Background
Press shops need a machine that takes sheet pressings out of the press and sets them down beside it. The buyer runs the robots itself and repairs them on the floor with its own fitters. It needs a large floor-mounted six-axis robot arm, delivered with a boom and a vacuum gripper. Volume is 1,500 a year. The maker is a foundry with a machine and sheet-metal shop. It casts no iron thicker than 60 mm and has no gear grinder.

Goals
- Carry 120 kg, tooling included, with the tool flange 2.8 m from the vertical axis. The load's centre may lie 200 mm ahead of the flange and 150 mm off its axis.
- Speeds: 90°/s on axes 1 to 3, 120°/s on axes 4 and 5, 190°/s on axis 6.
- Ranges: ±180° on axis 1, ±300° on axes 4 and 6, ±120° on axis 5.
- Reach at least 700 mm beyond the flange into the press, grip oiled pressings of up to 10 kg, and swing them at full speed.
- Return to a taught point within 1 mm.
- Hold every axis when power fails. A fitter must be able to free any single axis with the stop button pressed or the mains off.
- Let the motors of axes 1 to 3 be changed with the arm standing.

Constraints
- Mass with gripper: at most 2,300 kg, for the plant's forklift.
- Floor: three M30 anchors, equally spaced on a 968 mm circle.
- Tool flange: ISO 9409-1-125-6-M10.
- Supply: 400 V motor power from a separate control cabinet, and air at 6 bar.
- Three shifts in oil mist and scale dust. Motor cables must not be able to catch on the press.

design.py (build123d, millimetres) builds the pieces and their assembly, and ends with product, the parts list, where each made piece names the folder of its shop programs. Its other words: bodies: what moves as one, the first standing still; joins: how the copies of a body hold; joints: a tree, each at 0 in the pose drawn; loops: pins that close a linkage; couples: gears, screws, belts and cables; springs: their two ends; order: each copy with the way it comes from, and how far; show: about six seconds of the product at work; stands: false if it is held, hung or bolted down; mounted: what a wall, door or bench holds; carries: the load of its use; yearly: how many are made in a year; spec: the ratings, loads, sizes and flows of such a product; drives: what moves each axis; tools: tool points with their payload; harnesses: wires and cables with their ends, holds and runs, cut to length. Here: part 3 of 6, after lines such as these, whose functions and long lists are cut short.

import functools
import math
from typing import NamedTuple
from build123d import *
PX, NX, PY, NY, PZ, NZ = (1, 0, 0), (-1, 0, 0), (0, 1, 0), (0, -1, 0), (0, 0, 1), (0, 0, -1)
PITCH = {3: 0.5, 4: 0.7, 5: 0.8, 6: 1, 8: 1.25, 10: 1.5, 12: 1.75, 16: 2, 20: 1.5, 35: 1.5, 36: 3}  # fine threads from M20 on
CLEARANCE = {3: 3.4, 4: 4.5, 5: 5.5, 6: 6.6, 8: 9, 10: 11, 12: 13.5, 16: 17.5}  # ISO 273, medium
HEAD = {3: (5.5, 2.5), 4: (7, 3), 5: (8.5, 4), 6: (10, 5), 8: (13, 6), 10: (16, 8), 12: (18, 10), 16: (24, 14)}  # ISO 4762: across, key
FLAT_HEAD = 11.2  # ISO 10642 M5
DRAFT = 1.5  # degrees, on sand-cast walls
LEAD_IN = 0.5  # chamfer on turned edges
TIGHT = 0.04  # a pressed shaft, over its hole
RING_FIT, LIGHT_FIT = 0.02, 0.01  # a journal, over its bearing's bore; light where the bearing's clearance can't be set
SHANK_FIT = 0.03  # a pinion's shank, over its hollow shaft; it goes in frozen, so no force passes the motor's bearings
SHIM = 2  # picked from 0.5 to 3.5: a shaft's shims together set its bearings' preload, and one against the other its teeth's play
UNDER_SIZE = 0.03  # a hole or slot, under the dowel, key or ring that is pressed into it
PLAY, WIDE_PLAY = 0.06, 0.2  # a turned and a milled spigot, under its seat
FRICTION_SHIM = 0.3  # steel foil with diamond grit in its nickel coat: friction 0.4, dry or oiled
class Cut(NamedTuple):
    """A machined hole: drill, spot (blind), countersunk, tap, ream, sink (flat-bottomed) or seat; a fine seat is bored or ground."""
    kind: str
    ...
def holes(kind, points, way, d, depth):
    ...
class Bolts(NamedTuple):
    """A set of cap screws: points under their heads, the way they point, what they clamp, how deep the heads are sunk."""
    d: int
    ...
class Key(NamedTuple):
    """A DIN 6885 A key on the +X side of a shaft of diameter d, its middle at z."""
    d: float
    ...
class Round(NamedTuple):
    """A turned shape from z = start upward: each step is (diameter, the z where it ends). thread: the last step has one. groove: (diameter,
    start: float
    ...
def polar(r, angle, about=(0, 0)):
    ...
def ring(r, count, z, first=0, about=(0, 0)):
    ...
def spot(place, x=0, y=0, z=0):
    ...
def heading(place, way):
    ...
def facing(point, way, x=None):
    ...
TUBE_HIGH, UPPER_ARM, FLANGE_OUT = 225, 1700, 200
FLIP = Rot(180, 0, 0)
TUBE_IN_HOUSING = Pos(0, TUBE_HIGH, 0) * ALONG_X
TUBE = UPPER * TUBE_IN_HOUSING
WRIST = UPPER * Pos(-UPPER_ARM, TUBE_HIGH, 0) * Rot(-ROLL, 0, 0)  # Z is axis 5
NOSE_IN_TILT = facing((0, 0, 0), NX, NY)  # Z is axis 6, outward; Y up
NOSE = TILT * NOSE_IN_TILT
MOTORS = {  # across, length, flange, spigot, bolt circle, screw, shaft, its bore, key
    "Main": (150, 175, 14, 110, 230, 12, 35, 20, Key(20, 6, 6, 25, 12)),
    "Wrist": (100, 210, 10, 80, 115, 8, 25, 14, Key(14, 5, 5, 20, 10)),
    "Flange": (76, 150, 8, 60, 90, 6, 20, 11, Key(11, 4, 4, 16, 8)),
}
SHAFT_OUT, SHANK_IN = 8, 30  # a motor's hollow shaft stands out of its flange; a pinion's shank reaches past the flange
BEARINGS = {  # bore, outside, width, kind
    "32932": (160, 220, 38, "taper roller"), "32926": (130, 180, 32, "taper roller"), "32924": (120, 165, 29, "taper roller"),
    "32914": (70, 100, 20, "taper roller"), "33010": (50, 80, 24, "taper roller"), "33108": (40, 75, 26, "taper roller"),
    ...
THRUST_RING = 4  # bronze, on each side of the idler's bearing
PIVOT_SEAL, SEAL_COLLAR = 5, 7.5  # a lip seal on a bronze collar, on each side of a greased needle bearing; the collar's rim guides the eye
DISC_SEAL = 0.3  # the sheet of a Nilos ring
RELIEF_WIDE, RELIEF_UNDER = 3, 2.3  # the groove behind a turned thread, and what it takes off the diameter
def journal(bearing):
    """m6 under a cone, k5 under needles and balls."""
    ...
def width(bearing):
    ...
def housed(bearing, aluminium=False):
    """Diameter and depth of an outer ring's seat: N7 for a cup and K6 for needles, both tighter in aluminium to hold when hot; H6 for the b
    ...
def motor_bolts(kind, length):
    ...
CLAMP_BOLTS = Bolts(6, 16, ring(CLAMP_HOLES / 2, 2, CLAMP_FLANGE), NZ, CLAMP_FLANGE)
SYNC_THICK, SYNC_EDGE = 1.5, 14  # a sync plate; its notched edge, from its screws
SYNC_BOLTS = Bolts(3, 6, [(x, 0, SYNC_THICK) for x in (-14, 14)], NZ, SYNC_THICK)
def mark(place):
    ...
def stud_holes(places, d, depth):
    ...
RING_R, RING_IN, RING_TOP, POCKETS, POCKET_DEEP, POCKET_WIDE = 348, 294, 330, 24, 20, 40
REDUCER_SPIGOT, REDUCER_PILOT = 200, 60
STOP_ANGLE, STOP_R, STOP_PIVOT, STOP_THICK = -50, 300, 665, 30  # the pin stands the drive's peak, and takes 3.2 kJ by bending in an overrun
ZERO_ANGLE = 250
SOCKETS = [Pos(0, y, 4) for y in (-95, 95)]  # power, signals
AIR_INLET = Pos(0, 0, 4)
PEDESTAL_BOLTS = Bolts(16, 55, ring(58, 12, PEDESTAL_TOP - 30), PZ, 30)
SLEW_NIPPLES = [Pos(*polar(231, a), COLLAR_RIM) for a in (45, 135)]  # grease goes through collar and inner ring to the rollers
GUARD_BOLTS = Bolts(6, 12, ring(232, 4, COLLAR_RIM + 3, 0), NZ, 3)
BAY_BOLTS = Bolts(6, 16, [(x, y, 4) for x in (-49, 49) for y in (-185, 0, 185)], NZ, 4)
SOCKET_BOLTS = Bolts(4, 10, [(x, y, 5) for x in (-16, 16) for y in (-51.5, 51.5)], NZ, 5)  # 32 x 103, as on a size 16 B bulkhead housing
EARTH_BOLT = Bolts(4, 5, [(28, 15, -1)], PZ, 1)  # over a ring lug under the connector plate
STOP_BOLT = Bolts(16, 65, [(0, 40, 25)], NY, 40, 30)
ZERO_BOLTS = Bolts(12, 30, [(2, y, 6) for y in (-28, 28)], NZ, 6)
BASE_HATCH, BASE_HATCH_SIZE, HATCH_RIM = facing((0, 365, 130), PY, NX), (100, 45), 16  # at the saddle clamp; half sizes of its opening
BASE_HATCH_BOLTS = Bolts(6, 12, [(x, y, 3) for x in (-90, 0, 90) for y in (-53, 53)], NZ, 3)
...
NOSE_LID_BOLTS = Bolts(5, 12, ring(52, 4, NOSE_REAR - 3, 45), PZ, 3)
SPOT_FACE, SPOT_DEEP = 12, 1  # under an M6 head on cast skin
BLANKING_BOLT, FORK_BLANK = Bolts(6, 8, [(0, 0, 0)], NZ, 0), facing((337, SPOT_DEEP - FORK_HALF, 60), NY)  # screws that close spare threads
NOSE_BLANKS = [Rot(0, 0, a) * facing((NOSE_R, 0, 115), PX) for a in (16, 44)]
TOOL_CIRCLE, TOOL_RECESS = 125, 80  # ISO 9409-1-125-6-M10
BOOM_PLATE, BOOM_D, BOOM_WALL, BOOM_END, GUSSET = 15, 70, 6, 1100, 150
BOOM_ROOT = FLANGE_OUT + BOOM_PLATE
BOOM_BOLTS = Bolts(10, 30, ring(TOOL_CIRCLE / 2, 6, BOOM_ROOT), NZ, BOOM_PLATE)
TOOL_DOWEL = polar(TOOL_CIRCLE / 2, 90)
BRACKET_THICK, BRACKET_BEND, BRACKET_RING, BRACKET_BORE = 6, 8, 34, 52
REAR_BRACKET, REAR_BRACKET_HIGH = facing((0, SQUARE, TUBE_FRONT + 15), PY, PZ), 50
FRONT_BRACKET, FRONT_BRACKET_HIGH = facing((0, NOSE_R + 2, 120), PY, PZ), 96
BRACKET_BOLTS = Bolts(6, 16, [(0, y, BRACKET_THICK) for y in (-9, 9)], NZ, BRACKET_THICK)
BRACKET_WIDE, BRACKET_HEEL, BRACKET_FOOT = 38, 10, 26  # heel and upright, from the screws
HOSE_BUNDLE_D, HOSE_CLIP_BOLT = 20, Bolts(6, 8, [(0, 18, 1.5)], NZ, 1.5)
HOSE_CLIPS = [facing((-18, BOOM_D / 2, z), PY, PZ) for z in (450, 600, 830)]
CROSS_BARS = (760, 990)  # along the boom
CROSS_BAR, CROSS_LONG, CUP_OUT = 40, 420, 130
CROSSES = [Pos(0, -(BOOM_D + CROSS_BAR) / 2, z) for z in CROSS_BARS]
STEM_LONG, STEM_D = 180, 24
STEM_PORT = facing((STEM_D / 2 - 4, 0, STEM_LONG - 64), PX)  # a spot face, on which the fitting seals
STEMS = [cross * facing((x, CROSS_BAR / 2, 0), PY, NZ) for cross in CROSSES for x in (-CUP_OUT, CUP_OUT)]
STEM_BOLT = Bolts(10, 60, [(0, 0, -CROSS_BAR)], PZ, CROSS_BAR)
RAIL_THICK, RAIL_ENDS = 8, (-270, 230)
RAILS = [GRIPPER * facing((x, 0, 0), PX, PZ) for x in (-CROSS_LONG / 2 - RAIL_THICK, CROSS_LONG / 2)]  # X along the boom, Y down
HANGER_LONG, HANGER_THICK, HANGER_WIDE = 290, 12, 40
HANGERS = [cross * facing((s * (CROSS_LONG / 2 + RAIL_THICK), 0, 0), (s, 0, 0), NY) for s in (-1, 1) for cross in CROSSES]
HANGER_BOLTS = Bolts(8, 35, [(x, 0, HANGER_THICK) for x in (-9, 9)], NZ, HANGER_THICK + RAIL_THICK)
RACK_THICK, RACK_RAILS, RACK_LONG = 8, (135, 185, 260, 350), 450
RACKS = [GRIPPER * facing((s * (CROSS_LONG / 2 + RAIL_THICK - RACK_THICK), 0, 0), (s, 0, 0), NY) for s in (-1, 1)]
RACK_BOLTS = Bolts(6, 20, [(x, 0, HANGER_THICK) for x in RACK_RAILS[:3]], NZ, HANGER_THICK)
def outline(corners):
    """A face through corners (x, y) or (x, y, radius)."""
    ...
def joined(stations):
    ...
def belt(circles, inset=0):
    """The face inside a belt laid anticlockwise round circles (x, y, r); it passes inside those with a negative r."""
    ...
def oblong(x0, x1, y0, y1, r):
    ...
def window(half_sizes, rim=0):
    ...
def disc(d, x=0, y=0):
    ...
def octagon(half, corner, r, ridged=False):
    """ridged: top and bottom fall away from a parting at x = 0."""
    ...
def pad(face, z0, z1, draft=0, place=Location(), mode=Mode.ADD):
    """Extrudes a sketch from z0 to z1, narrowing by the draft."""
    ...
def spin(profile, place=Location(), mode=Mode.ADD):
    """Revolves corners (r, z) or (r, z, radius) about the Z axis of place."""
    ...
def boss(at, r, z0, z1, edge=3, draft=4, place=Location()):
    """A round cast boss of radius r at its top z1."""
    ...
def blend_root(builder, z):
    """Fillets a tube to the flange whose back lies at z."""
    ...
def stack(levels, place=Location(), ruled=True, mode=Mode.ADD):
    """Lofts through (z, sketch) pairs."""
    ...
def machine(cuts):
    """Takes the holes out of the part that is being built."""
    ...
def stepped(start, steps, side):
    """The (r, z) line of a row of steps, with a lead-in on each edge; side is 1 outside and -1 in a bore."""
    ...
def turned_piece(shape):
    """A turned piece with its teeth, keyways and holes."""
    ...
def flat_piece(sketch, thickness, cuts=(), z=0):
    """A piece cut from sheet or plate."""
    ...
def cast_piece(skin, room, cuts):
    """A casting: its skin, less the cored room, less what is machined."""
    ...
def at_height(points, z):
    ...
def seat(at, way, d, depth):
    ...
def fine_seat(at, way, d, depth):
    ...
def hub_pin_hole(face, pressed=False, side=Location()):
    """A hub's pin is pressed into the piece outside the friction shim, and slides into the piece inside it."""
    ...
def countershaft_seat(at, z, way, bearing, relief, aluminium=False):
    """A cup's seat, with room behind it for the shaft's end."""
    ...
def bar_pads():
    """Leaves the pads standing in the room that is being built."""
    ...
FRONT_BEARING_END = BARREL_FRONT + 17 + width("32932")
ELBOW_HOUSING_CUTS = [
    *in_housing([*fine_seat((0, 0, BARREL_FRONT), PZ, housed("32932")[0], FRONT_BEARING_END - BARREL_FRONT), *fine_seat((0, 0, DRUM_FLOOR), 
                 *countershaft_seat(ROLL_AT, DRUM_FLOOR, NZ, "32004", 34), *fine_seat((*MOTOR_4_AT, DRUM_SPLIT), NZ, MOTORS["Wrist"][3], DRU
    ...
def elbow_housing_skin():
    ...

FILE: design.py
@functools.cache
def elbow_housing_room():
    """The tube's bore, the gear room, and the channel for the harness and the bar."""
    with BuildPart() as room:
        spin([(0, BARREL_FRONT), (101, BARREL_FRONT), (101, -50), (105, -42), (105, 125), (82, 145), (82, DRUM_FLOOR), (132, DRUM_FLOOR, 3), (132, DRUM_SPLIT), (0, DRUM_SPLIT)], TUBE_IN_HOUSING)
        pad(disc(50, *ROLL_AT), DRUM_FLOOR, DRUM_SPLIT, place=TUBE_IN_HOUSING)
        pad(oblong(2, 30, -30, 30, 8), -40, 0, place=SIDE_PLATE)
        pad(outline([(-130, -80), (165, -80), (165, 84, 10), (120, 97, 20), (-130, 97)]), -44, 44)
        pad(outline([(150, -80), (420, -80), (420, 70), (150, 70)]), -BAR_SLOT, BAR_SLOT)
        bar_pads()
        pad(belt([(128, 56, 20), (146, 56, 20)]), -TONGUE, -40)
        for side in (1, -1):  # the walls that keep the grease in the elbow's bearings
            pad(disc(96), side * 44, side * 40, 30, mode=Mode.SUBTRACT)
    return room.part


def make_elbow_housing():
    return cast_piece(elbow_housing_skin(), elbow_housing_room(), ELBOW_HOUSING_CUTS)


REAR_COVER_CUTS = [*seat((0, 0, REAR_ROOF), PZ, 90, 12), *seat((0, 0, REAR_FACE), NZ, 50, REAR_FACE - REAR_ROOF + 1),
                   *countershaft_seat(ROLL_AT, REAR_ROOF, PZ, "32004", 34),
                   *REAR_BOLTS.clear(), *holes("ream", at_height(REAR_DOWELS, DRUM_SPLIT), PZ, 6, 6.5), *DOME_BOLTS.tapped(), *holes("tap", REAR_PLUGS, NZ, 20, REAR_FACE - REAR_ROOF + 4),
                   *CLAMP_BOLTS._replace(length=12).moved(REAR_CLAMP).tapped()]


@functools.cache
def rear_cover_skin():
    with BuildPart() as cover:
        pad(belt(REAR_WALL[1:], 6), DRUM_SPLIT, REAR_FACE - 3, 4)
        fillet(cover.edges().group_by(Axis.Z)[-1], 14)
        pad(belt(REAR_WALL), DRUM_SPLIT, DRUM_SPLIT + 10, 3)
        spin([(0, DRUM_SPLIT), (DRUM_R - 1, DRUM_SPLIT), (DRUM_R - 6, 280, 40), (124, REAR_FACE, 4), (0, REAR_FACE)])
    return cover.part


@functools.cache
def rear_cover_room():
    with BuildPart() as room:
        spin([(0, DRUM_SPLIT), (129, DRUM_SPLIT), (124, REAR_ROOF, 8), (0, REAR_ROOF)])
        pad(belt([(*ROLL_AT, 89), (*MOTOR_4_AT, 30)]), DRUM_SPLIT, REAR_ROOF, 2)
    return room.part


def make_rear_cover():
    return cast_piece(rear_cover_skin(), rear_cover_room(), REAR_COVER_CUTS)


DOME_CUTS = DOME_BOLTS.clear()


def dome_shape(wall):
    first, last = DOME_ROWS[0][0], DOME_ROWS[-1][0]
    levels = [(z - wall * (z - first) / (last - first), outline([(wall - half, low + wall, 16 - wall), (half - wall, low + wall, 16 - wall), (half - wall, top - 1.4 * wall, r - wall), (wall - half, top - 1.4 * wall, r - wall)]))
              for z, low, top, half, r in DOME_ROWS]
    stack(levels, ruled=False)


@functools.cache
def dome_skin():
    with BuildPart() as dome:
        dome_shape(0)
    return dome.part


@functools.cache
def dome_room():
    with BuildPart() as room:
        dome_shape(DOME_WALL)
        for x, y, _ in DOME_BOLTS.points:
            stack([(REAR_FACE - 1, disc(18, x, y)), (440, disc(26, x, y))], mode=Mode.SUBTRACT)
        pad(oblong(-24, 24, -170, -130, 8), REAR_FACE, REAR_FACE + 62, 3)  # the harness comes in from below
    return room.part


def make_dome():
    return cast_piece(dome_skin(), dome_room(), DOME_CUTS)


TUBE_SHOULDER = DRUM_FLOOR - width("32926") - 2  # clear of the rear cone, which the wheel preloads through a shim
TUBE_SEATS = Round(BARREL_FRONT - 3, [(190, FRONT_BEARING_END - 38), (journal("32932"), FRONT_BEARING_END + 2), (150, TUBE_SHOULDER), (journal("32926"), DRUM_FLOOR - 1), (TUBE_WHEEL_BORE - RING_FIT, TUBE_END)])
ARM_TUBE_CUTS = [*seat((0, 0, TUBE_FRONT), PZ, SQUARE_PILOT, 6), *holes("ream", [TUBE_PIN], NZ, 8 - UNDER_SIZE, 12), *TUBE_BOLTS.clear(), *TUBE_END_BOLTS.tapped(), *BRACKET_BOLTS.moved(REAR_BRACKET).tapped(),
                 *holes("sink", [spot(place, z=2) for place in (EJECTOR, TUBE_GLAND)], NX, 30, 2), *stud_holes([EJECTOR], 20, 17), *stud_holes([TUBE_GLAND], 10, 17), *SYNC_BOLTS.moved(TUBE_SYNC).tapped()]


@functools.cache
def arm_tube_skin():
    """The part of the tube that stays as cast."""
    neck = TUBE_FRONT + SQUARE_THICK
    with BuildPart() as tube:
        spin([(0, neck), (TUBE_D / 2, neck), (TUBE_D / 2, -142), (TUBE_D / 2 + 5, -138), (TUBE_D / 2 + 5, TUBE_SEATS.start), (0, TUBE_SEATS.start)])
        flats = [(z, octagon(EXTENSION_HALF * grown, EXTENSION_CORNER * grown, 8)) for z, grown in ((neck, 1), (TUBE_FLARE, 1), (TUBE_SEATS.start, 1.42))]
        stack(flats, mode=Mode.INTERSECT)
        pad(oblong(-23, 23, -7, TUBE_SEATS.start - TUBE_SYNC.position.Z, 3), -12, 0, place=TUBE_SYNC)
        pad(octagon(SQUARE, SQUARE_CORNER, 10), TUBE_FRONT, neck)
        blend_root(tube, neck)
    return tube.part


@functools.cache
def arm_tube_room():
    with BuildPart() as room:
        spin([(0, TUBE_FRONT), (70, TUBE_FRONT), (70, TUBE_FLARE), (85, -375), (85, -180), (60, -130), (60, 100), (TUBE_BORE / 2, 140), (TUBE_BORE / 2, TUBE_END), (0, TUBE_END)])
    return room.part


def mill_lands(joint):
    for angle in range(45, 360, 90):
        pad(outline([(LAND_EDGE, -60), (130, -60), (130, 60), (LAND_EDGE, 60)]), joint + LAND, joint + SQUARE_THICK + 5, place=Rot(0, 0, angle), mode=Mode.SUBTRACT)


def make_arm_tube():
    with BuildPart() as tube:
        add(arm_tube_skin())
        spin([(0, TUBE_SEATS.start), (TUBE_SEATS.outside[0][0] / 2, TUBE_SEATS.start), *stepped(TUBE_SEATS.start, TUBE_SEATS.outside, 1)[2:], (0, TUBE_END)])
        add(arm_tube_room(), mode=Mode.SUBTRACT)
        mill_lands(TUBE_FRONT)
        machine(ARM_TUBE_CUTS)
    return tube.part


EXTENSION_CUTS = [*seat((0, 0, EXTENSION_LONG), NZ, SQUARE_PILOT, 6), *seat((0, 0, 0), PZ, SQUARE_PILOT, 6), *TUBE_BOLTS.moved(Pos(Z=-WRIST_FACE)).tapped(), *WRIST_BOLTS.moved(Pos(Z=-WRIST_FACE)).clear(),
                  *EXTENSION_CLAMP_BOLTS.moved(EXTENSION_CLAMP).clear(), *WRIST_HATCH_BOLTS.moved(WRIST_HATCH).tapped()]


@functools.cache
def extension_skin():
    with BuildPart() as extension:
        pad(octagon(EXTENSION_HALF, EXTENSION_CORNER, 8), 0, EXTENSION_LONG)
        pad(window(WRIST_HATCH_SIZE, HATCH_RIM), -36, 0, place=WRIST_HATCH)
        for z in (0, EXTENSION_LONG - SQUARE_THICK):
            pad(octagon(SQUARE, SQUARE_CORNER, 10), z, z + SQUARE_THICK)
        for z in (SQUARE_THICK, EXTENSION_LONG - SQUARE_THICK):
            blend_root(extension, z)
    return extension.part


@functools.cache
def extension_room():
    with BuildPart() as room:
        pad(octagon(EXTENSION_HALF - EXTENSION_WALL, EXTENSION_CORNER - 6, 6), 20, EXTENSION_LONG - 20)
        pad(oblong(-20, 20, -40, 40, 2), 0, -EXTENSION_WALL, -30, EXTENSION_CLAMP, Mode.SUBTRACT)
        pad(window(WRIST_HATCH_SIZE), -40, 0, place=WRIST_HATCH)
        pad(disc(140), 0, EXTENSION_LONG)
    return room.part


def make_extension():
    with BuildPart() as extension:
        add(extension_skin())
        add(extension_room(), mode=Mode.SUBTRACT)
        mill_lands(0)
        machine(EXTENSION_CUTS)
    return extension.part


# ================================================================ wrist
FORK_AXIS = facing((0, 0, 0), PX, PY)
FORK_BLANK_CUTS = [*holes("sink", [spot(FORK_BLANK, z=SPOT_DEEP)], PY, SPOT_FACE, SPOT_DEEP), *BLANKING_BOLT.moved(FORK_BLANK).tapped()]
WRIST_FORK_CUTS = [*[cut for s in (1, -1) for cut in fine_seat((0, 0, s * TILT_BEARING), (0, 0, -s), *housed("32914", aluminium=True)) + seat((0, 0, s * TILT_BEARING), (0, 0, -s), 90, TILT_BEARING - FORK_GAP + 1)],
                   *seat((GEARBOX_X, 0, -IDLER_FLOOR), PZ, GEARBOX_FLANGE + 2, IDLER_FLOOR - GEARBOX_SEAT), *seat((GEARBOX_X, 0, -TILT_BEARING), PZ, GEARBOX_D, 45),
                   *seat((FORK_REAR, 0, 0), NX, SQUARE_PILOT, 6), *seat((FORK_REAR, 0, 0), NX, 142, FORK_REAR - MOTOR_5_SEAT), *seat((MOTOR_5_SEAT, 0, 0), NX, MOTORS["Wrist"][3], 19),
                   *fine_seat((IDLER_X, 0, -IDLER_FLOOR), PZ, 40 - TIGHT, IDLER_FLOOR - IDLER_PIN_ENDS[0]), *SYNC_BOLTS.moved(FORK_SYNC).tapped(), *FORK_BLANK_CUTS,
                   *WRIST_COVER_BOLTS.moved(FLIP).tapped(), *GEARBOX_BOLTS.moved(FLIP).tapped(), *holes("ream", at_height([GEARBOX_PIN], -GEARBOX_SEAT), PZ, 8 - UNDER_SIZE, 12), *CABLE_LID_BOLTS.tapped(),
                   *CLIP_BOLT.moved(WRIST_CLIP).tapped(), *CLIP_BOLT.moved(COIL_CLIP).tapped(),
                   *holes("ream", at_height([WRIST_PIN], -GEAR_SPLIT), PZ, 6 - UNDER_SIZE, 10), *motor_bolts("Wrist", 25).moved(MOTOR_5).tapped(), *WRIST_BOLTS.moved(WRIST.inverse() * TUBE).tapped()]


@functools.cache
def wrist_fork_skin():
    with BuildPart() as fork:
        pad(belt([(0, 0, 84), (215, 0, 84)]), 30, TOP_CHEEK)
        fillet(fork.edges().group_by(Axis.Z)[-1], 5)
        pad(outline([(-90, FORK_GAP), (110, FORK_GAP, 40), (FORK_ROOT + 2, 40), (300, 40), (300, FORK_HALF - 4), (250, FORK_HALF + 4, 60), (186, TOP_CHEEK + 1), (-90, TOP_CHEEK + 1)]),
            -100, 100, place=Plane.XZ.location, mode=Mode.INTERSECT)
        stack([(FORK_ROOT, octagon(FORK_HALF - 5, 20, 10)), (FORK_ROOT + 5, octagon(FORK_HALF, 20, 10)), (FORK_REAR - 24, octagon(FORK_HALF, 20, 10)),
               *[(x, octagon(SQUARE, SQUARE_CORNER, 10)) for x in (FORK_REAR - 22, FORK_REAR)]], FORK_AXIS)
        stack([(-FORK_GAP, belt([(0, 0, 100), (GEARBOX_X, 0, 66)])), (-FORK_GAP - 14, belt(WRIST_WALL, 2)), (-GEAR_SPLIT, belt(WRIST_WALL))])
        for y in (-84, 66):
            pad(oblong(FORK_ROOT - 32, FORK_ROOT + 10, y, y + 18, 4), -24, 24)  # the stops of axis 5
    return fork.part


@functools.cache
def wrist_fork_room():
    """Gear room, gearbox room, and the way of the axis 6 leads."""
    with BuildPart() as room:
        pad(belt(WRIST_WALL, WRIST_RIM), -GEAR_SPLIT, -TILT_BEARING, 2)
        pad(disc(IDLER_BOSS, IDLER_X), -TILT_BEARING, -IDLER_FLOOR, mode=Mode.SUBTRACT)
        pad(oblong(FORK_ROOT + 14, MOTOR_5_SEAT - 18, -72, 72, 20), -70, 70)
        pad(disc(GEARBOX_D - 6, GEARBOX_X), -TILT_BEARING - 1, -60)
        pad(belt(COIL_ROOM), TILT_BEARING, TOP_CHEEK, -DRAFT)
        pad(outline([(150, TILT_BEARING), (178, 108), (250, 54), (FORK_REAR - 12, 54), (FORK_REAR - 12, 78), (262, 78), (184, 126), (150, 130)]), -14, 14, place=Plane.XZ.location)
    return room.part


def make_wrist_fork():
    return cast_piece(wrist_fork_skin(), wrist_fork_room(), WRIST_FORK_CUTS)


WRIST_COVER_CUTS = [*fine_seat((IDLER_X, 0, IDLER_ROOF), PZ, 40 + RING_FIT, IDLER_PIN_ENDS[1] + 1 - IDLER_ROOF), *WRIST_COVER_BOLTS.clear(),
                    *countershaft_seat((GEARBOX_X, 0), PINION_BEARING, PZ, "NA4904", 31, aluminium=True),
                    *holes("ream", at_height([WRIST_PIN], GEAR_SPLIT), PZ, 6, 6.5), *holes("sink", at_height([WRIST_PLUG], GEAR_COVER), NZ, 27, 4), *holes("tap", [WRIST_PLUG], NZ, 20, 19)]


@functools.cache
def wrist_cover_skin():
    with BuildPart() as cover:
        pad(belt(WRIST_WALL, 9), GEAR_SPLIT, GEAR_COVER, 8)
        fillet(cover.edges().group_by(Axis.Z)[-1], 9)
        pad(belt(WRIST_WALL, -2), GEAR_SPLIT, GEAR_SPLIT + 10, 3)
        boss((GEARBOX_X, 0), 24, GEAR_COVER - 1, PINION_BOSS, 6, 45)
    return cover.part


@functools.cache
def wrist_cover_room():
    with BuildPart() as room:
        pad(belt(WRIST_WALL, WRIST_RIM), GEAR_SPLIT, GEAR_COVER - 8, 3)
        pad(disc(IDLER_BOSS, IDLER_X), GEAR_COVER - 8, IDLER_ROOF, mode=Mode.SUBTRACT)
        pad(disc(IDLER_BOSS, GEARBOX_X), GEAR_COVER - 8, PINION_BEARING, mode=Mode.SUBTRACT)
        pad(disc(44, WRIST_PLUG[0]), GEAR_COVER - 8, WRIST_PLUG[2] - 15, 5, mode=Mode.SUBTRACT)
    return room.part


def make_wrist_cover():
    return cast_piece(wrist_cover_skin(), wrist_cover_room(), WRIST_COVER_CUTS)

TRUNNIONS = [NOSE_IN_TILT.inverse(), NOSE.inverse() * UNDER]  # cable side, gear side
TILT_HOUSING_CUTS = [*seat((0, 0, NOSE_FACE), NZ, REDUCER_6_SPIGOT, NOSE_FACE - REDUCER_6_BACK + 1),
                     *seat((0, TRUNNION_FACE, 0), NY, TRUNNION_PILOT, 32), *seat((0, -TRUNNION_FACE, 0), PY, TILT_WHEEL_PILOT, 5),
                     *REDUCER_6_BOLTS.tapped(), *NOSE_LID_BOLTS.tapped(), *TRUNNION_BOLTS.moved(TRUNNIONS[0]).tapped(), *TILT_WHEEL_BOLTS.moved(TRUNNIONS[1]).tapped(),
                     *BRACKET_BOLTS.moved(FRONT_BRACKET).tapped(), *[cut for place in NOSE_BLANKS for cut in BLANKING_BOLT.moved(place).tapped()],
                     *mark(TRUNNIONS[0] * Rot(0, 0, TILT_SYNC_ANGLE) * facing((49, 0, 6 - TRUNNION_FACE), PX)), *mark(facing((-NOSE_R, 0, NOSE_FACE - 6), NX))]


@functools.cache
def tilt_housing_skin():
    with BuildPart() as housing:
        spin([(0, NOSE_REAR), (63, NOSE_REAR, 3), (NOSE_R - 4, -40, 30), (NOSE_R - 4, 84), (NOSE_R, 92), (NOSE_R, NOSE_FACE), (0, NOSE_FACE)])
        for place in TRUNNIONS:
            boss((0, 0), 48, 20, TRUNNION_FACE, draft=8, place=place)
        pad(oblong(-12, 10, -20, 20, 4), -12, 0, place=FRONT_BRACKET)
    return housing.part


@functools.cache
def tilt_housing_room():
    with BuildPart() as room:
        spin([(0, NOSE_REAR), (43, NOSE_REAR), (43, NOSE_REAR + 16), (NOSE_BORE / 2, NOSE_REAR + 24), (NOSE_BORE / 2, NOSE_FACE), (0, NOSE_FACE)])
    return room.part


def make_tilt_housing():
    return cast_piece(tilt_housing_skin(), tilt_housing_room(), TILT_HOUSING_CUTS)


def motor_flange(kind, inset):
    """A motor's flange: square, on the main motors with an ear at each corner."""
    across, _, _, _, circle, screw, *_ = MOTORS[kind]
    ear = HEAD[screw][0] / 2 + (5 if kind == "Main" else 2)
    if kind != "Main":
        return belt([(x, y, ear) for x, y, _ in ring(circle / 2, 4, 0, 45)], inset)
    return belt([circle_ for a in range(45, 360, 90) for circle_ in ((*polar(circle / 2, a), ear), (*polar(108, a + 19), -20), (*polar(108, a + 71), -20))], inset)


# ================================================================ turned pieces
def wheel(gear, key, hub=None, hub_to=None):
    """A keyed gear wheel, with a hub on one side."""
    if hub and hub_to < gear.z0:
        return Round(hub_to, [(hub, gear.z0), (gear.tip, gear.z1)], [(key.d, gear.z1)], gear, [key])
    return Round(gear.z0, [(gear.tip, gear.z1)] + [(hub, hub_to)] * bool(hub), [(key.d, hub_to or gear.z1)], gear, [key])


def motor_pinion(gear, neck, kind):
    key = MOTORS[kind][-1]
    return Round(gear.z0, [(gear.tip, gear.z1), *[(neck, -SHAFT_OUT)] * bool(neck), (key.d + SHANK_FIT, SHANK_IN)], gear=gear, keys=[key])


COUPLING_KEY, FIRST_HUB = Key(14, 5, 5, 20, -40), 232
ELBOW_SHIM, ELBOW_END, BAR_NIPPLE = TONGUE + DISC_SEAL, NUT_SEATS[0] + NUT_THREAD, BAR_PIN_END - 16
ROUNDS = {
    "Output wheel": Round(HUB_FACE - 5, [(HUB_PILOT - PLAY / 2, HUB_FACE + FRICTION_SHIM), (journal("32926"), WELL_FLOOR), (142, OUTPUT_WHEEL.z0), (OUTPUT_WHEEL.tip, OUTPUT_WHEEL.z1), (130, COVER_ROOF - SHIM), (journal("32924"), HUB_END)],
                          gear=OUTPUT_WHEEL, cuts=hub_pin_hole(HUB_FACE, pressed=True)
                          + [cut for z, way in ((HUB_END, NZ), (HUB_FACE + FRICTION_SHIM, PZ)) for cut in holes("drill", at_height(HUB_POINTS, z), way, CLEARANCE[16], ARM_BOLTS.grip / 2 + 1)]),
    "Slow shaft": Round(WELL_FLOOR - width("33108"), [(journal("33108"), SLOW_PINION.z0), (SLOW_PINION.tip, SLOW_PINION.z1), (44, MIDDLE_WHEEL.z0), (SLOW_KEY.d + 2 * TIGHT, COVER_ROOF - SHIM),
                                                      (journal("32007"), COVER_ROOF + width("32007"))], gear=SLOW_PINION, keys=[SLOW_KEY]),
    "Middle wheel": wheel(MIDDLE_WHEEL, SLOW_KEY, 56, COVER_ROOF - SHIM),
    "Fast shaft": Round(CASE_FLOOR - width("33005"), [(journal("33005"), CASE_FLOOR + SHIM), (30, FIRST_HUB), (FAST_KEY.d + TIGHT, FAST_PINION.z0), (FAST_PINION.tip, FAST_PINION.z1),
                                                      (journal("33005"), COVER_ROOF + width("33005"))], gear=FAST_PINION, keys=[FAST_KEY]),
    "First wheel": Round(FIRST_HUB, [(56, FIRST_WHEEL.z0), (FIRST_WHEEL.tip, FIRST_WHEEL.z1), (48, FAST_PINION.z0)], [(FAST_KEY.d, FAST_PINION.z0)], FIRST_WHEEL, [FAST_KEY]),
    "Main pinion": motor_pinion(MAIN_PINION, 27, "Main"),
    "Shoulder cap": Round(COVER_TOP - 6, [(150 + 2 * TIGHT, COVER_TOP), (172, COVER_TOP + 5)], cuts=seat((0, 0, COVER_TOP - 6), PZ, 126, 6.5)),
    "Crank sleeve": Round(CRANK_FACE - 5, [(HUB_PILOT - PLAY / 2, CRANK_FACE + FRICTION_SHIM), (journal("61926"), 94), (144, HUB_FACE)], [(26, HUB_FACE - 6), (HUB_PILOT, HUB_FACE)],
                          cuts=holes("drill", at_height(HUB_POINTS, HUB_FACE), NZ, CLEARANCE[16], 56.5) + hub_pin_hole(HUB_FACE) + hub_pin_hole(CRANK_FACE, pressed=True)),
    "Elbow shaft": Round(TONGUE - width("33010"), [(journal("33010"), ELBOW_SHIM + SHIM), (60 - PLAY / 2, EAR_OUT), (98, EAR_OUT + 16), (56, NUT_SEATS[0] - EYE_STACK), (journal("NA5908"), NUT_SEATS[0] - LEAD_IN), (NUT_D, ELBOW_END)],
                         cuts=[*ELBOW_BOLTS.clear(), *holes("spot", [(0, 0, TONGUE - width("33010"))], PZ, 15, 175),  # grease goes through to the back of the elbow's bearing
                               *holes("drill", [(0, 0, ELBOW_END)], NZ, 4, 46), *holes("ream", [(0, 0, ELBOW_END)], NZ, 6 - UNDER_SIZE, 7)], thread=True),
    "Balancer pin": Round(CHEEK_OUT + 2, [(45 + TIGHT, LUG_OUT), (54, LUG_OUT + 5), (41, NUT_SEATS[1] - BALL_WIDE), (BALL_BORE + RING_FIT, NUT_SEATS[1] - LEAD_IN), (NUT_D, NUT_SEATS[1] + NUT_THREAD)], thread=True),
    "Pin nut": Round(0, [(44, 2), (68, NUT_HIGH)], [(NUT_D - PITCH[NUT_D], NUT_THREAD), (45, NUT_HIGH)],  # with holes for a pin spanner
                     cuts=[*holes("tap", [(0, 0, NUT_THREAD)], NZ, NUT_D, NUT_THREAD + 3), *[Cut("spot", (34 * x, 34 * y, 14), (-x, -y, 0), 6, 6) for x, y, _ in (PX, PY, NX, NY)]]),
    "Bar pin": Round(-TAIL, [(50, 8 - TAIL), (BAR_SEATS[0] + TIGHT, -BAR_STACK), (journal("NA6908"), BAR_STACK - 1), (BAR_SEATS[1] + TIGHT, BAR_NUT_SEAT - RELIEF_WIDE), (NUT_D, BAR_PIN_END)],
                     cuts=[*holes("tap", [(0, 0, -TAIL)], PZ, 16, 26), *holes("sink", [(0, 0, BAR_PIN_END)], NZ, 18, BAR_PIN_END - BAR_NIPPLE), *holes("spot", [(0, 0, BAR_NIPPLE)], NZ, 5, BAR_NIPPLE + 3),
                           *holes("tap", [(0, 0, BAR_NIPPLE)], NZ, 6, 8), *holes("drill", [(20, 0, 0)], NX, 3, 20)], thread=True),  # grease goes from the far end to the hole in the bearing's inner ring
    "Seal collar": Round(0, [(50, PIVOT_SEAL + 0.3), (68, SEAL_COLLAR)], [(40.1, SEAL_COLLAR)]),
    "Thrust ring": Round(0, [(60, THRUST_RING)], [(40.2, THRUST_RING)]),
    "Can top": Round(CAN_TOP, [(CAN_D + 4, CAN_TOP + CAP_LIP), (CAN_D - 2 * CAN_WALL - 0.6, CAN_TOP + CAP_THICK)], [(GUIDE_D + 0.1, CAN_TOP + CAP_THICK)], cuts=holes("tap", ring(82, 8, CAN_TOP, 22.5), PZ, 8, 8)),  # threads for the puller
    "Can bottom": Round(BOTTOM_FACE - 2 * SPIGOT_HIGH, [(INNER_SPIGOT, BOTTOM_FACE - SPIGOT_HIGH), (OUTER_SPIGOT, BOTTOM_FACE), (CAN_D - 2 * CAN_WALL - 0.6, CAN_END - CAP_LIP), (CAN_D, CAN_END)],
                        [(ROD_D + 8, GUIDE_RING_FACE - GUIDE_RING_FLANGE), (CIRCLIP_BORE, CAN_END)], cuts=holes("drill", [(42, 0, CAN_END)], NZ, 4, CAP_THICK + 2 * SPIGOT_HIGH + 1),
                        groove=(CIRCLIP_GROOVE, GUIDE_RING_FACE, CIRCLIP_SLOT)),
    "Guide ring": Round(GUIDE_RING_FACE - GUIDE_RING_LONG, [(ROD_D + 8 + 2 * TIGHT, GUIDE_RING_FACE - GUIDE_RING_FLANGE), (CIRCLIP_BORE - 1, GUIDE_RING_FACE)], [(ROD_D + 0.2, GUIDE_RING_FACE)]),
    "Piston": Round(PISTON_Z, [(186, PISTON_FACE), (OUTER_SPIGOT, PISTON_FACE + SPIGOT_HIGH), (INNER_SPIGOT, PISTON_FACE + 2 * SPIGOT_HIGH)], [(GUIDE_D + 4 - TIGHT, PISTON_Z + 10), (ROD_D + 0.1, PISTON_FACE + 2 * SPIGOT_HIGH)]),
    "Guide bush": Round(GUIDE_END - 25, [(ROD_BORE - 0.4, GUIDE_END)], [(GUIDE_D - 2 - TIGHT, GUIDE_END)]),
    "Guide tube": Round(CAN_TOP + 4, [(GUIDE_D, GUIDE_END - 25), (GUIDE_D - 2, GUIDE_END)], [(GUIDE_D - 8, GUIDE_END)]),
    "Tube wheel": Round(DRUM_FLOOR + SHIM, [(148, TUBE_WHEEL.z0), (TUBE_WHEEL.tip, TUBE_WHEEL.z1)], [(TUBE_WHEEL_BORE, TUBE_END), (TUBE_BORE, TUBE_WHEEL.z1)], TUBE_WHEEL,  # with two threads to lift it by
                        cuts=[*holes("tap", ring(90, 2, TUBE_WHEEL.z1, 90), NZ, 12, 20), *holes("drill", TUBE_END_BOLTS.on(9), NZ, CLEARANCE[10], TUBE_WHEEL.z1 - TUBE_END + 0.5),
                              *holes("ream", at_height([TUBE_PIN], TUBE_WHEEL.z1), NZ, 8, TUBE_WHEEL.z1 - TUBE_END + 1)]),
    "Roll shaft": Round(DRUM_FLOOR - width("32004"), [(journal("32004"), DRUM_FLOOR + SHIM), (25, ROLL_PINION.z0), (ROLL_PINION.tip, ROLL_PINION.z1), (25, ROLL_WHEEL.z0), (ROLL_KEY.d + TIGHT, REAR_ROOF - SHIM),
                                                      (journal("32004"), REAR_ROOF + width("32004"))], gear=ROLL_PINION, keys=[ROLL_KEY]),
    "Roll wheel": wheel(ROLL_WHEEL, ROLL_KEY, 38, REAR_ROOF - SHIM),
    "Roll pinion": motor_pinion(MOTOR_4_PINION, None, "Wrist"),
    "Tube end": Round(TUBE_WHEEL.z1 - 6, [(TUBE_BORE - PLAY, TUBE_WHEEL.z1), (140, TUBE_WHEEL.z1 + 9), (70 + RING_FIT, REAR_ROOF + 11)], [(50, REAR_ROOF + 11)], cuts=TUBE_END_BOLTS._replace(grip=9).clear()),
    "Centring ring": Round(-5.5, [(SQUARE_PILOT - PLAY, 5.5)], [(142, 5.5)]),
    "Coupling shaft": Round(-52, [(14 - RING_FIT, -28), (18, -SHAFT_OUT), (14 + SHANK_FIT, SHANK_IN)], keys=[MOTORS["Wrist"][-1], COUPLING_KEY]),
    "Tilt pinion": Round(68, [(TILT_KEY.d + TIGHT, GEARBOX_END + SHIM), (45, TILT_PINION.z0), (TILT_PINION.tip, TILT_PINION.z1), (25, PINION_BEARING),
                              (journal("NA4904"), PINION_BEARING + width("NA4904"))], gear=TILT_PINION, keys=[TILT_KEY]),
    "Idler": Round(IDLER.z0, [(IDLER.tip, IDLER.z1)], [(BEARINGS["NA4908"][1] - UNDER_SIZE, IDLER.z1)], IDLER),  # N7, as the outer ring turns under the load
    "Idler pin": Round(IDLER_PIN_ENDS[0], [(journal("NA4908"), IDLER_PIN_ENDS[1])], cuts=holes("tap", [(0, 0, IDLER_PIN_ENDS[1])], NZ, 8, 14)),
    "Tilt wheel": Round(TRUNNION_FACE - 4, [(TILT_WHEEL_PILOT - PLAY, TRUNNION_FACE), (journal("32914"), TILT_BEARING), (80, TILT_WHEEL.z0), (TILT_WHEEL.tip, TILT_WHEEL.z1)], gear=TILT_WHEEL,
                        cuts=[*seat((0, 0, TILT_WHEEL.z1), NZ, 72, TILT_WHEEL.z1 - IDLER_MIDDLE), *TILT_WHEEL_BOLTS.clear()]),
    "Cable trunnion": Round(TRUNNION_FACE - 6, [(TRUNNION_PILOT - PLAY, TRUNNION_FACE), (journal("32914"), TILT_BEARING + SHIM), (98, TRUNNION_TOP)], [(TRUNNION_BORE, TRUNNION_TOP)],
                            cuts=TRUNNION_BOLTS.clear() + CLIP_BOLT.moved(TRUNNION_CLIP).tapped()),
    "Tool flange": Round(FLANGE_BACK - 3, [(40 - PLAY, FLANGE_BACK), (2 * NOSE_R, FLANGE_OUT)], [(26, FLANGE_OUT - 6), (TOOL_RECESS, FLANGE_OUT)],  # ISO 9409-1-125-6-M10
                         cuts=[*FLANGE_BOLTS.clear(), *BOOM_BOLTS._replace(length=40).tapped(), *holes("ream", [(*TOOL_DOWEL, FLANGE_OUT)], NZ, 10 - UNDER_SIZE, 16),
                               *mark(facing((-NOSE_R, 0, FLANGE_BACK + 6), NX))]),
    "Boom flange": Round(FLANGE_OUT - 5, [(TOOL_RECESS - PLAY, FLANGE_OUT), (2 * NOSE_R - 2, BOOM_ROOT)], [(50, BOOM_ROOT)], cuts=[*BOOM_BOLTS.clear(), *holes("drill", [(*TOOL_DOWEL, BOOM_ROOT)], NZ, 10.2, BOOM_PLATE + 1)]),
    "Cup stem": Round(0, [(STEM_D, STEM_LONG - 50), (18, STEM_LONG)], cuts=[*STEM_BOLT.tapped(), *holes("tap", [(0, 0, STEM_LONG)], NZ, 10, 14), *holes("drill", [(0, 0, STEM_LONG)], NZ, 6, 70),
                                                                        *holes("sink", [spot(STEM_PORT, z=4)], NX, 17, 4), *holes("tap", [STEM_PORT.position], NX, 8, 8)]),
}

# ================================================================ sheet, plate, tube and bar
STOP_PIN_SIDE = [(-20, 20, 14), (-20, -278, 14), (-38, -296, 6), (-38, -313, 5), (38, -313, 5), (38, -296, 6), (20, -278, 14), (20, 20, 14)]
STOP_BLOCK_SIDE = [(-52, -16, 3), (-28, -16, 3), (-28, 0, 2), (28, 0, 2), (28, -16, 3), (52, -16, 3), (52, 18, 5), (22, 18, 5), (22, 70, 5), (-22, 70, 5), (-22, 18, 5), (-52, 18, 5)]


def pierced(sketch, *bolts):
    for each in bolts:
        sketch -= [disc(CLEARANCE[each.d], x, y) for x, y, _ in each.points]
    return sketch


def notch():
    """A sync notch in an edge that looks along +Y."""
    return outline([(0, -3), (4, 1), (-4, 1)])


def guard_ring_sketch():
    return pierced(disc(2 * RING_IN - 8) - disc(434) - [disc(18, *spot(place)[:2]) for place in SLEW_NIPPLES] - Rot(0, 0, ZERO_ANGLE - 90) * Pos(0, RING_IN - 4) * notch(), GUARD_BOLTS)


def friction_shim_sketch():
    return pierced(disc(128) - disc(HUB_PILOT + 1) - disc(12.5, *HUB_PIN), ARM_BOLTS)


def pedestal_shim_sketch():
    return pierced(disc(190) - disc(REDUCER_PILOT + 1), PEDESTAL_BOLTS)


def slab_sketch(name):
    return outline(SLABS[name]) - [disc(14.5, x, y) for x, y, _ in SLAB_BOLTS.points]  # ISO 273, coarse


def sync_plate_sketch():
    return pierced(oblong(-22, 22, -6, SYNC_EDGE, 2) - Pos(0, SYNC_EDGE) * notch(), SYNC_BOLTS)


def glide_plate_sketch():
    return joined([[Vector(*polar(r, side * a)) for a in (-GLIDE_SPAN / 2 + 0.2, 0, GLIDE_SPAN / 2 - 0.2)] for r, side in ((318, 1), (116, -1))])


def connector_plate_sketch():
    return pierced(oblong(-58, 58, -196, 196, 8) - [Pos(0, s.position.Y) * oblong(-17, 17, -43, 43, 3) for s in SOCKETS], BAY_BOLTS)  # cut-outs of size 16 B housings


def deck_plate_sketch(end):
    (x, y, _), half = spot(DECK_CLAMP), DECK_PLATE[2]
    joint = x + math.copysign(0.25, end)
    return pierced(outline([(joint, -half), (end, -half, 14), (end, half, 14), (joint, half)]) - disc(44, x, y), DECK_BOLTS)


def both_sides(half):
    return half + [(-x, *rest) for x, *rest in half[::-1]]


LID_OUTLINE = both_sides([(BOX_WIDE / 2, 1, 3), (BOX_WIDE / 2, BOX_HIGH, 14)])
GASKET_WINDOW = both_sides([(52, 10, 8), (52, 52, 1), (42, 53, 5), (42, 67, 5), (52, 74, 1), (52, 230, 1), (42, 231, 5), (42, 244, 1)])


def make_lid_gasket():
    return flat_piece(pierced(outline(LID_OUTLINE) - outline(GASKET_WINDOW), LID_BOLTS), GASKET)


def box_lid_sketch():
    return pierced(outline(LID_OUTLINE) - [disc(8, *spot(BRAKE_BOARD, *p)[:2]) for p in BUTTONS] - disc(20.4, *spot(RESCUE_SOCKET)[:2]), LID_BOLTS, POST_BOLTS, BATTERY_BOLTS.moved(BATTERY))


def side_plate_sketch():
    return pierced(oblong(-46, 46, -52, 52, 8), SIDE_PLATE_BOLTS)


def cable_lid_sketch():
    return pierced(belt(CABLE_LID), CABLE_LID_BOLTS)


def nose_lid_sketch():
    return pierced(disc(120), NOSE_LID_BOLTS)


def zero_plate_sketch():
    return pierced(oblong(-14, 18, -44, 44, 6) - oblong(-20, -8, -3, 3, 2), ZERO_BOLTS)


def gusset_sketch():
    return outline([(0, 0), (40, 0), (40, 35, 20), (5, GUSSET), (0, GUSSET)])


def hanger_sketch():
    return pierced(oblong(-20, HANGER_LONG - 20, -HANGER_WIDE / 2, HANGER_WIDE / 2, 4), HANGER_BOLTS)


def rail_sketch():
    rear, front = RAIL_ENDS
    rail = outline([(rear, -CROSS_BAR / 2, 6), (front, -CROSS_BAR / 2, 4), (front, CROSS_BAR / 2, 4), (rear + 125, CROSS_BAR / 2, 4), (rear + 125, 62, 6), (rear, 16, 6)])
    slots = [belt([(rear + x, y, 4), (rear + x + 12, y, 4)]) for x, y in ((18, -4), (54, -4), (90, -4), (62, 20), (98, 28))]
    return pierced(rail - slots, *[HANGER_BOLTS.moved(RAILS[1].inverse() * place) for place in HANGERS[2:]])


def rack_sketch():
    posts = (CROSS_BARS[1] - CROSS_BARS[0]) / 2
    bays = [(-RACK_LONG, -posts - 20), (20 - posts, -15), (15, posts - 20), (posts + 20, RACK_LONG)]
    return oblong(RACK_RAILS[0] - 14, RACK_RAILS[-1] + 14, -RACK_LONG / 2, RACK_LONG / 2, 4) - [oblong(a + 14, b - 14, *bay, 8) for a, b in zip(RACK_RAILS, RACK_RAILS[1:]) for bay in bays]


def can_eye_sketch():
    return belt([(0, 0, 56), *both_sides([(50, 40, -8), (45, CAN_TOP - 3, 3)])])


POST_BOLTS = Bolts(3, 6, [(*spot(BRAKE_BOARD, *p)[:2], LID_SEAT + 3) for p in BRAKE_POSTS], NZ, 3)
BRAKE_BOARD_BOLTS = Bolts(3, 6, at_height(BRAKE_POSTS, 0), PZ, 1.6)
DECK_THREADS = CLAMP_BOLTS.moved(Pos(0, 0, -DECK) * DECK_CLAMP).tapped()
PLATES = {  # sketch, thickness, holes that are drilled afterwards
    "Guard ring": (guard_ring_sketch, 3, []),
    "Connector plate": (connector_plate_sketch, 4, [cut for place in SOCKETS for cut in SOCKET_BOLTS.moved(place).tapped()] + holes("tap", [AIR_INLET.position], NZ, 20, 8) + EARTH_BOLT.tapped()),
    "Deck plate": (lambda: deck_plate_sketch(DECK_PLATE[1]), 6, DECK_THREADS[:1]),
    "Front deck plate": (lambda: deck_plate_sketch(DECK_PLATE[0]), 6, DECK_THREADS[1:]),
    "Base hatch": (lambda: pierced(window(BASE_HATCH_SIZE, HATCH_RIM), BASE_HATCH_BOLTS), 3, []),
    "Wrist hatch": (lambda: pierced(window(WRIST_HATCH_SIZE, HATCH_RIM), WRIST_HATCH_BOLTS), 3, []),
    "Glide plate": (glide_plate_sketch, GLIDE_THICK, [cut._replace(kind="countersunk") for cut in GLIDE_BOLTS.clear()]),
    "Friction shim": (friction_shim_sketch, FRICTION_SHIM, []),
    "Pedestal shim": (pedestal_shim_sketch, SHIM, []),
    "Sync plate": (sync_plate_sketch, SYNC_THICK, []),
    "Box lid": (box_lid_sketch, 3, []),
    "Side plate": (side_plate_sketch, 4, []),
    "Cable lid": (cable_lid_sketch, 3, []),
    "Nose lid": (nose_lid_sketch, 3, []),
    "Zero plate": (zero_plate_sketch, 6, []),
    "Gusset": (gusset_sketch, 8, []),
    "Gripper rail": (rail_sketch, RAIL_THICK, []),
    "Hanger": (hanger_sketch, HANGER_THICK, RACK_BOLTS.clear()),
    "Gripper rack": (rack_sketch, RACK_THICK, [cut for place in HANGERS[:2] for cut in RACK_BOLTS.moved(RACKS[0].inverse() * place).tapped()]),
    "Small slab": (lambda: slab_sketch("Small slab"), SLAB_THICK, []),
    "Large slab": (lambda: slab_sketch("Large slab"), SLAB_THICK, []),
    "Stop pin": (lambda: outline(STOP_PIN_SIDE), STOP_THICK, holes("drill", [(0, 0, STOP_THICK)], NZ, 16.5, STOP_THICK + 1)),
    "Stop block": (lambda: outline(STOP_BLOCK_SIDE), 50, STOP_BOLT.clear()),
    "Can eye": (can_eye_sketch, EYE_THICK, [*fine_seat((0, 0, EYE_THICK), NZ, housed("NA5908")[0], EYE_THICK + 1), *holes("sink", [spot(EYE_NIPPLE, z=10)], heading(EYE_NIPPLE, NZ), 12, 10),
                                            *stud_holes([EYE_NIPPLE], 6, 8), *holes("drill", [EYE_NIPPLE.position], heading(EYE_NIPPLE, NZ), 3, 23)]),
}


def plate_piece(name):
    sketch, thickness, cuts = PLATES[name]
    return flat_piece(sketch(), thickness, cuts)


def bracket_upright(high):
    """The upright of a hose bracket with its ring, from the end of the bend."""
    half, low = BRACKET_WIDE / 2, BRACKET_THICK + BRACKET_BEND
    return outline([(-half, low), (half, low), (half, high), (-half, high)]) + disc(2 * BRACKET_RING, 0, high) - disc(BRACKET_BORE, 0, high)


def hose_bracket(high):
    t, outer = BRACKET_THICK, BRACKET_THICK + BRACKET_BEND
    with BuildPart() as bracket:
        bend = [(-BRACKET_HEEL, 0), (BRACKET_FOOT + t, 0, outer), (BRACKET_FOOT + t, outer + 1), (BRACKET_FOOT, outer + 1), (BRACKET_FOOT, t, BRACKET_BEND), (-BRACKET_HEEL, t)]
        pad(outline(bend), -BRACKET_WIDE / 2, BRACKET_WIDE / 2, place=Plane.XZ.location)
        extrude(facing((BRACKET_FOOT, 0, 0), PX, PY) * bracket_upright(high), t, dir=PX)
        machine(BRACKET_BOLTS.clear())
    return bracket.part


def make_rear_hose_bracket():
    return hose_bracket(REAR_BRACKET_HIGH)


def make_front_hose_bracket():
    return hose_bracket(FRONT_BRACKET_HIGH)

def sleeve(d, bore, z0, z1, cuts=()):
    with BuildPart() as piece:
        spin([(bore / 2, z0), (d / 2, z0), (d / 2, z1), (bore / 2, z1)])
        machine(cuts)
    return piece.part


ROD_CUTS = [*holes("spot", [(0, 0, CAN_SPAN - ROD_EYE)], NZ, 37, SHANK_THREAD[0] - ROD_EYE), *holes("tap", [(0, 0, CAN_SPAN - ROD_EYE)], NZ, 36, SHANK_THREAD[1] - ROD_EYE + 6)]
BOOM_CUTS = [cut for place in HOSE_CLIPS for cut in HOSE_CLIP_BOLT.moved(place).tapped()]
CROSS_BAR_CUTS = [*[cut for place in STEMS[:2] for cut in STEM_BOLT.moved(CROSSES[0].inverse() * place).clear()],
                  *[cut for place in HANGERS[::2] for cut in HANGER_BOLTS.moved(CROSSES[0].inverse() * place).tapped()]]


def make_can_tube():
    return sleeve(CAN_D, CAN_D - 2 * CAN_WALL, CAN_TOP + CAP_LIP, CAN_END - CAP_LIP)


def make_piston_rod():
    return sleeve(ROD_D, ROD_BORE, PISTON_Z + 10, CAN_SPAN - ROD_EYE, ROD_CUTS)


def spring(name):
    wire, d, *_ = SPRINGS[name]
    return sleeve(d, d - 2 * wire, 0, SPRING_FITTED[name])


def make_outer_spring():
    return spring("Outer")


def make_inner_spring():
    return spring("Inner")


def make_boom_tube():
    return sleeve(BOOM_D, BOOM_D - 2 * BOOM_WALL, BOOM_ROOT, BOOM_END, BOOM_CUTS)


def make_cross_bar():
    with BuildPart() as bar:
        Box(CROSS_LONG, CROSS_BAR, CROSS_BAR)
        machine(CROSS_BAR_CUTS)
    return bar.part


def bare_board(size, points):
    return flat_piece(outline([(x * size[0] / 2, y * size[1] / 2) for x, y in ((-1, -1), (1, -1), (1, 1), (-1, 1))]), 1.6, holes("drill", at_height(points, 1.6), NZ, 3.2, 1.6))


def make_measuring_board():
    return bare_board(MEASURING_SIZE, MEASURING_BOLTS.points)


def make_brake_board():
    return bare_board(BRAKE_SIZE, BRAKE_POSTS)


def make_output_wheel():
    return turned_piece(ROUNDS["Output wheel"])


def make_slow_shaft():
    return turned_piece(ROUNDS["Slow shaft"])


def make_middle_wheel():
    return turned_piece(ROUNDS["Middle wheel"])


def make_fast_shaft():
    return turned_piece(ROUNDS["Fast shaft"])


def make_first_wheel():
    return turned_piece(ROUNDS["First wheel"])


def make_main_pinion():
    return turned_piece(ROUNDS["Main pinion"])


def make_shoulder_cap():
    return turned_piece(ROUNDS["Shoulder cap"])


def make_crank_sleeve():
    return turned_piece(ROUNDS["Crank sleeve"])


def make_elbow_shaft():
    return turned_piece(ROUNDS["Elbow shaft"])


def make_balancer_pin():
    return turned_piece(ROUNDS["Balancer pin"])


def make_pin_nut():
    return turned_piece(ROUNDS["Pin nut"])


def make_seal_collar():
    return turned_piece(ROUNDS["Seal collar"])


def make_bar_pin():
    return turned_piece(ROUNDS["Bar pin"])


def make_thrust_ring():
    return turned_piece(ROUNDS["Thrust ring"])


def make_can_top():
    return turned_piece(ROUNDS["Can top"])


def make_can_bottom():
    return turned_piece(ROUNDS["Can bottom"])


def make_guide_ring():
    return turned_piece(ROUNDS["Guide ring"])


def make_piston():
    return turned_piece(ROUNDS["Piston"])


def make_guide_bush():
    return turned_piece(ROUNDS["Guide bush"])


def make_guide_tube():
    return turned_piece(ROUNDS["Guide tube"])


def make_tube_wheel():
    return turned_piece(ROUNDS["Tube wheel"])


def make_roll_shaft():
    return turned_piece(ROUNDS["Roll shaft"])


def make_roll_wheel():
    return turned_piece(ROUNDS["Roll wheel"])


def make_roll_pinion():
    return turned_piece(ROUNDS["Roll pinion"])


def make_tube_end():
    return turned_piece(ROUNDS["Tube end"])


def make_centring_ring():
    return turned_piece(ROUNDS["Centring ring"])


def make_coupling_shaft():
    return turned_piece(ROUNDS["Coupling shaft"])


def make_tilt_pinion():
    return turned_piece(ROUNDS["Tilt pinion"])


def make_idler():
    return turned_piece(ROUNDS["Idler"])


def make_idler_pin():
    return turned_piece(ROUNDS["Idler pin"])


def make_tilt_wheel():
    return turned_piece(ROUNDS["Tilt wheel"])


def make_cable_trunnion():
    return turned_piece(ROUNDS["Cable trunnion"])


def make_tool_flange():
    return turned_piece(ROUNDS["Tool flange"])


def make_boom_flange():
    return turned_piece(ROUNDS["Boom flange"])


def make_cup_stem():
    return turned_piece(ROUNDS["Cup stem"])


def make_guard_ring():
    return plate_piece("Guard ring")


def make_connector_plate():
    return plate_piece("Connector plate")


def make_deck_plate():
    return plate_piece("Deck plate")


def make_front_deck_plate():
    return plate_piece("Front deck plate")


def make_base_hatch():
    return plate_piece("Base hatch")


def make_wrist_hatch():
    return plate_piece("Wrist hatch")


def make_glide_plate():
    return plate_piece("Glide plate")


def make_friction_shim():
    return plate_piece("Friction shim")


def make_pedestal_shim():
    return plate_piece("Pedestal shim")


def make_sync_plate():
    return plate_piece("Sync plate")


def make_box_lid():
    return plate_piece("Box lid")


def make_side_plate():
    return plate_piece("Side plate")


def make_cable_lid():
    return plate_piece("Cable lid")


def make_nose_lid():
    return plate_piece("Nose lid")


def make_zero_plate():
    return plate_piece("Zero plate")


def make_gusset():
    return plate_piece("Gusset")


def make_gripper_rail():
    return plate_piece("Gripper rail")


def make_hanger():
    return plate_piece("Hanger")


def make_gripper_rack():
    return plate_piece("Gripper rack")


def make_small_slab():
    return plate_piece("Small slab")


def make_large_slab():
    return plate_piece("Large slab")


def make_stop_pin():
    return plate_piece("Stop pin")


def make_stop_block():
    return plate_piece("Stop block")


def make_can_eye():
    return plate_piece("Can eye")


# ================================================================ bought pieces
def hexagon(across):
    return outline([polar(across / math.sqrt(3), a) for a in range(0, 360, 60)])


def make_screw(d, length):
    """ISO 4762."""
    across, key = HEAD[d]
    with BuildPart() as screw:
        spin([(0, -length), (d / 2, -length), (d / 2, 0), (across / 2, 0), (across / 2, 0.9 * d), (across / 2 - 0.1 * d, d), (0, d)])
        pad(hexagon(key), 0.45 * d, d, mode=Mode.SUBTRACT)
    return screw.part


def make_flat_screw():
    """ISO 10642 M5 x 12."""
    r, length = GLIDE_BOLTS.d / 2, GLIDE_BOLTS.length
    with BuildPart() as screw:
        spin([(0, -length), (r, -length), (r, r - FLAT_HEAD / 2), (FLAT_HEAD / 2, 0), (0, 0)])
        pad(hexagon(3), -2, 0, mode=Mode.SUBTRACT)
    return screw.part


GREASE_NIPPLE_D = 6  # thread, major diameter
GREASE_NIPPLE_DEEP = 5.5  # length of the thread
GREASE_NIPPLE_AF = 7  # hexagon, across flats
GREASE_NIPPLE_BODY = 3  # height of the hexagon
GREASE_NIPPLE_ANGLE = 0  # the head's lean from the thread's axis
GREASE_NIPPLE_Z = 3  # height at which the head's axis leaves the thread's
GREASE_NIPPLE_OUT = 0  # along the head's axis to its foot
GREASE_NIPPLE_HEAD = 6.5  # diameter of the head's bead, which the coupler grips
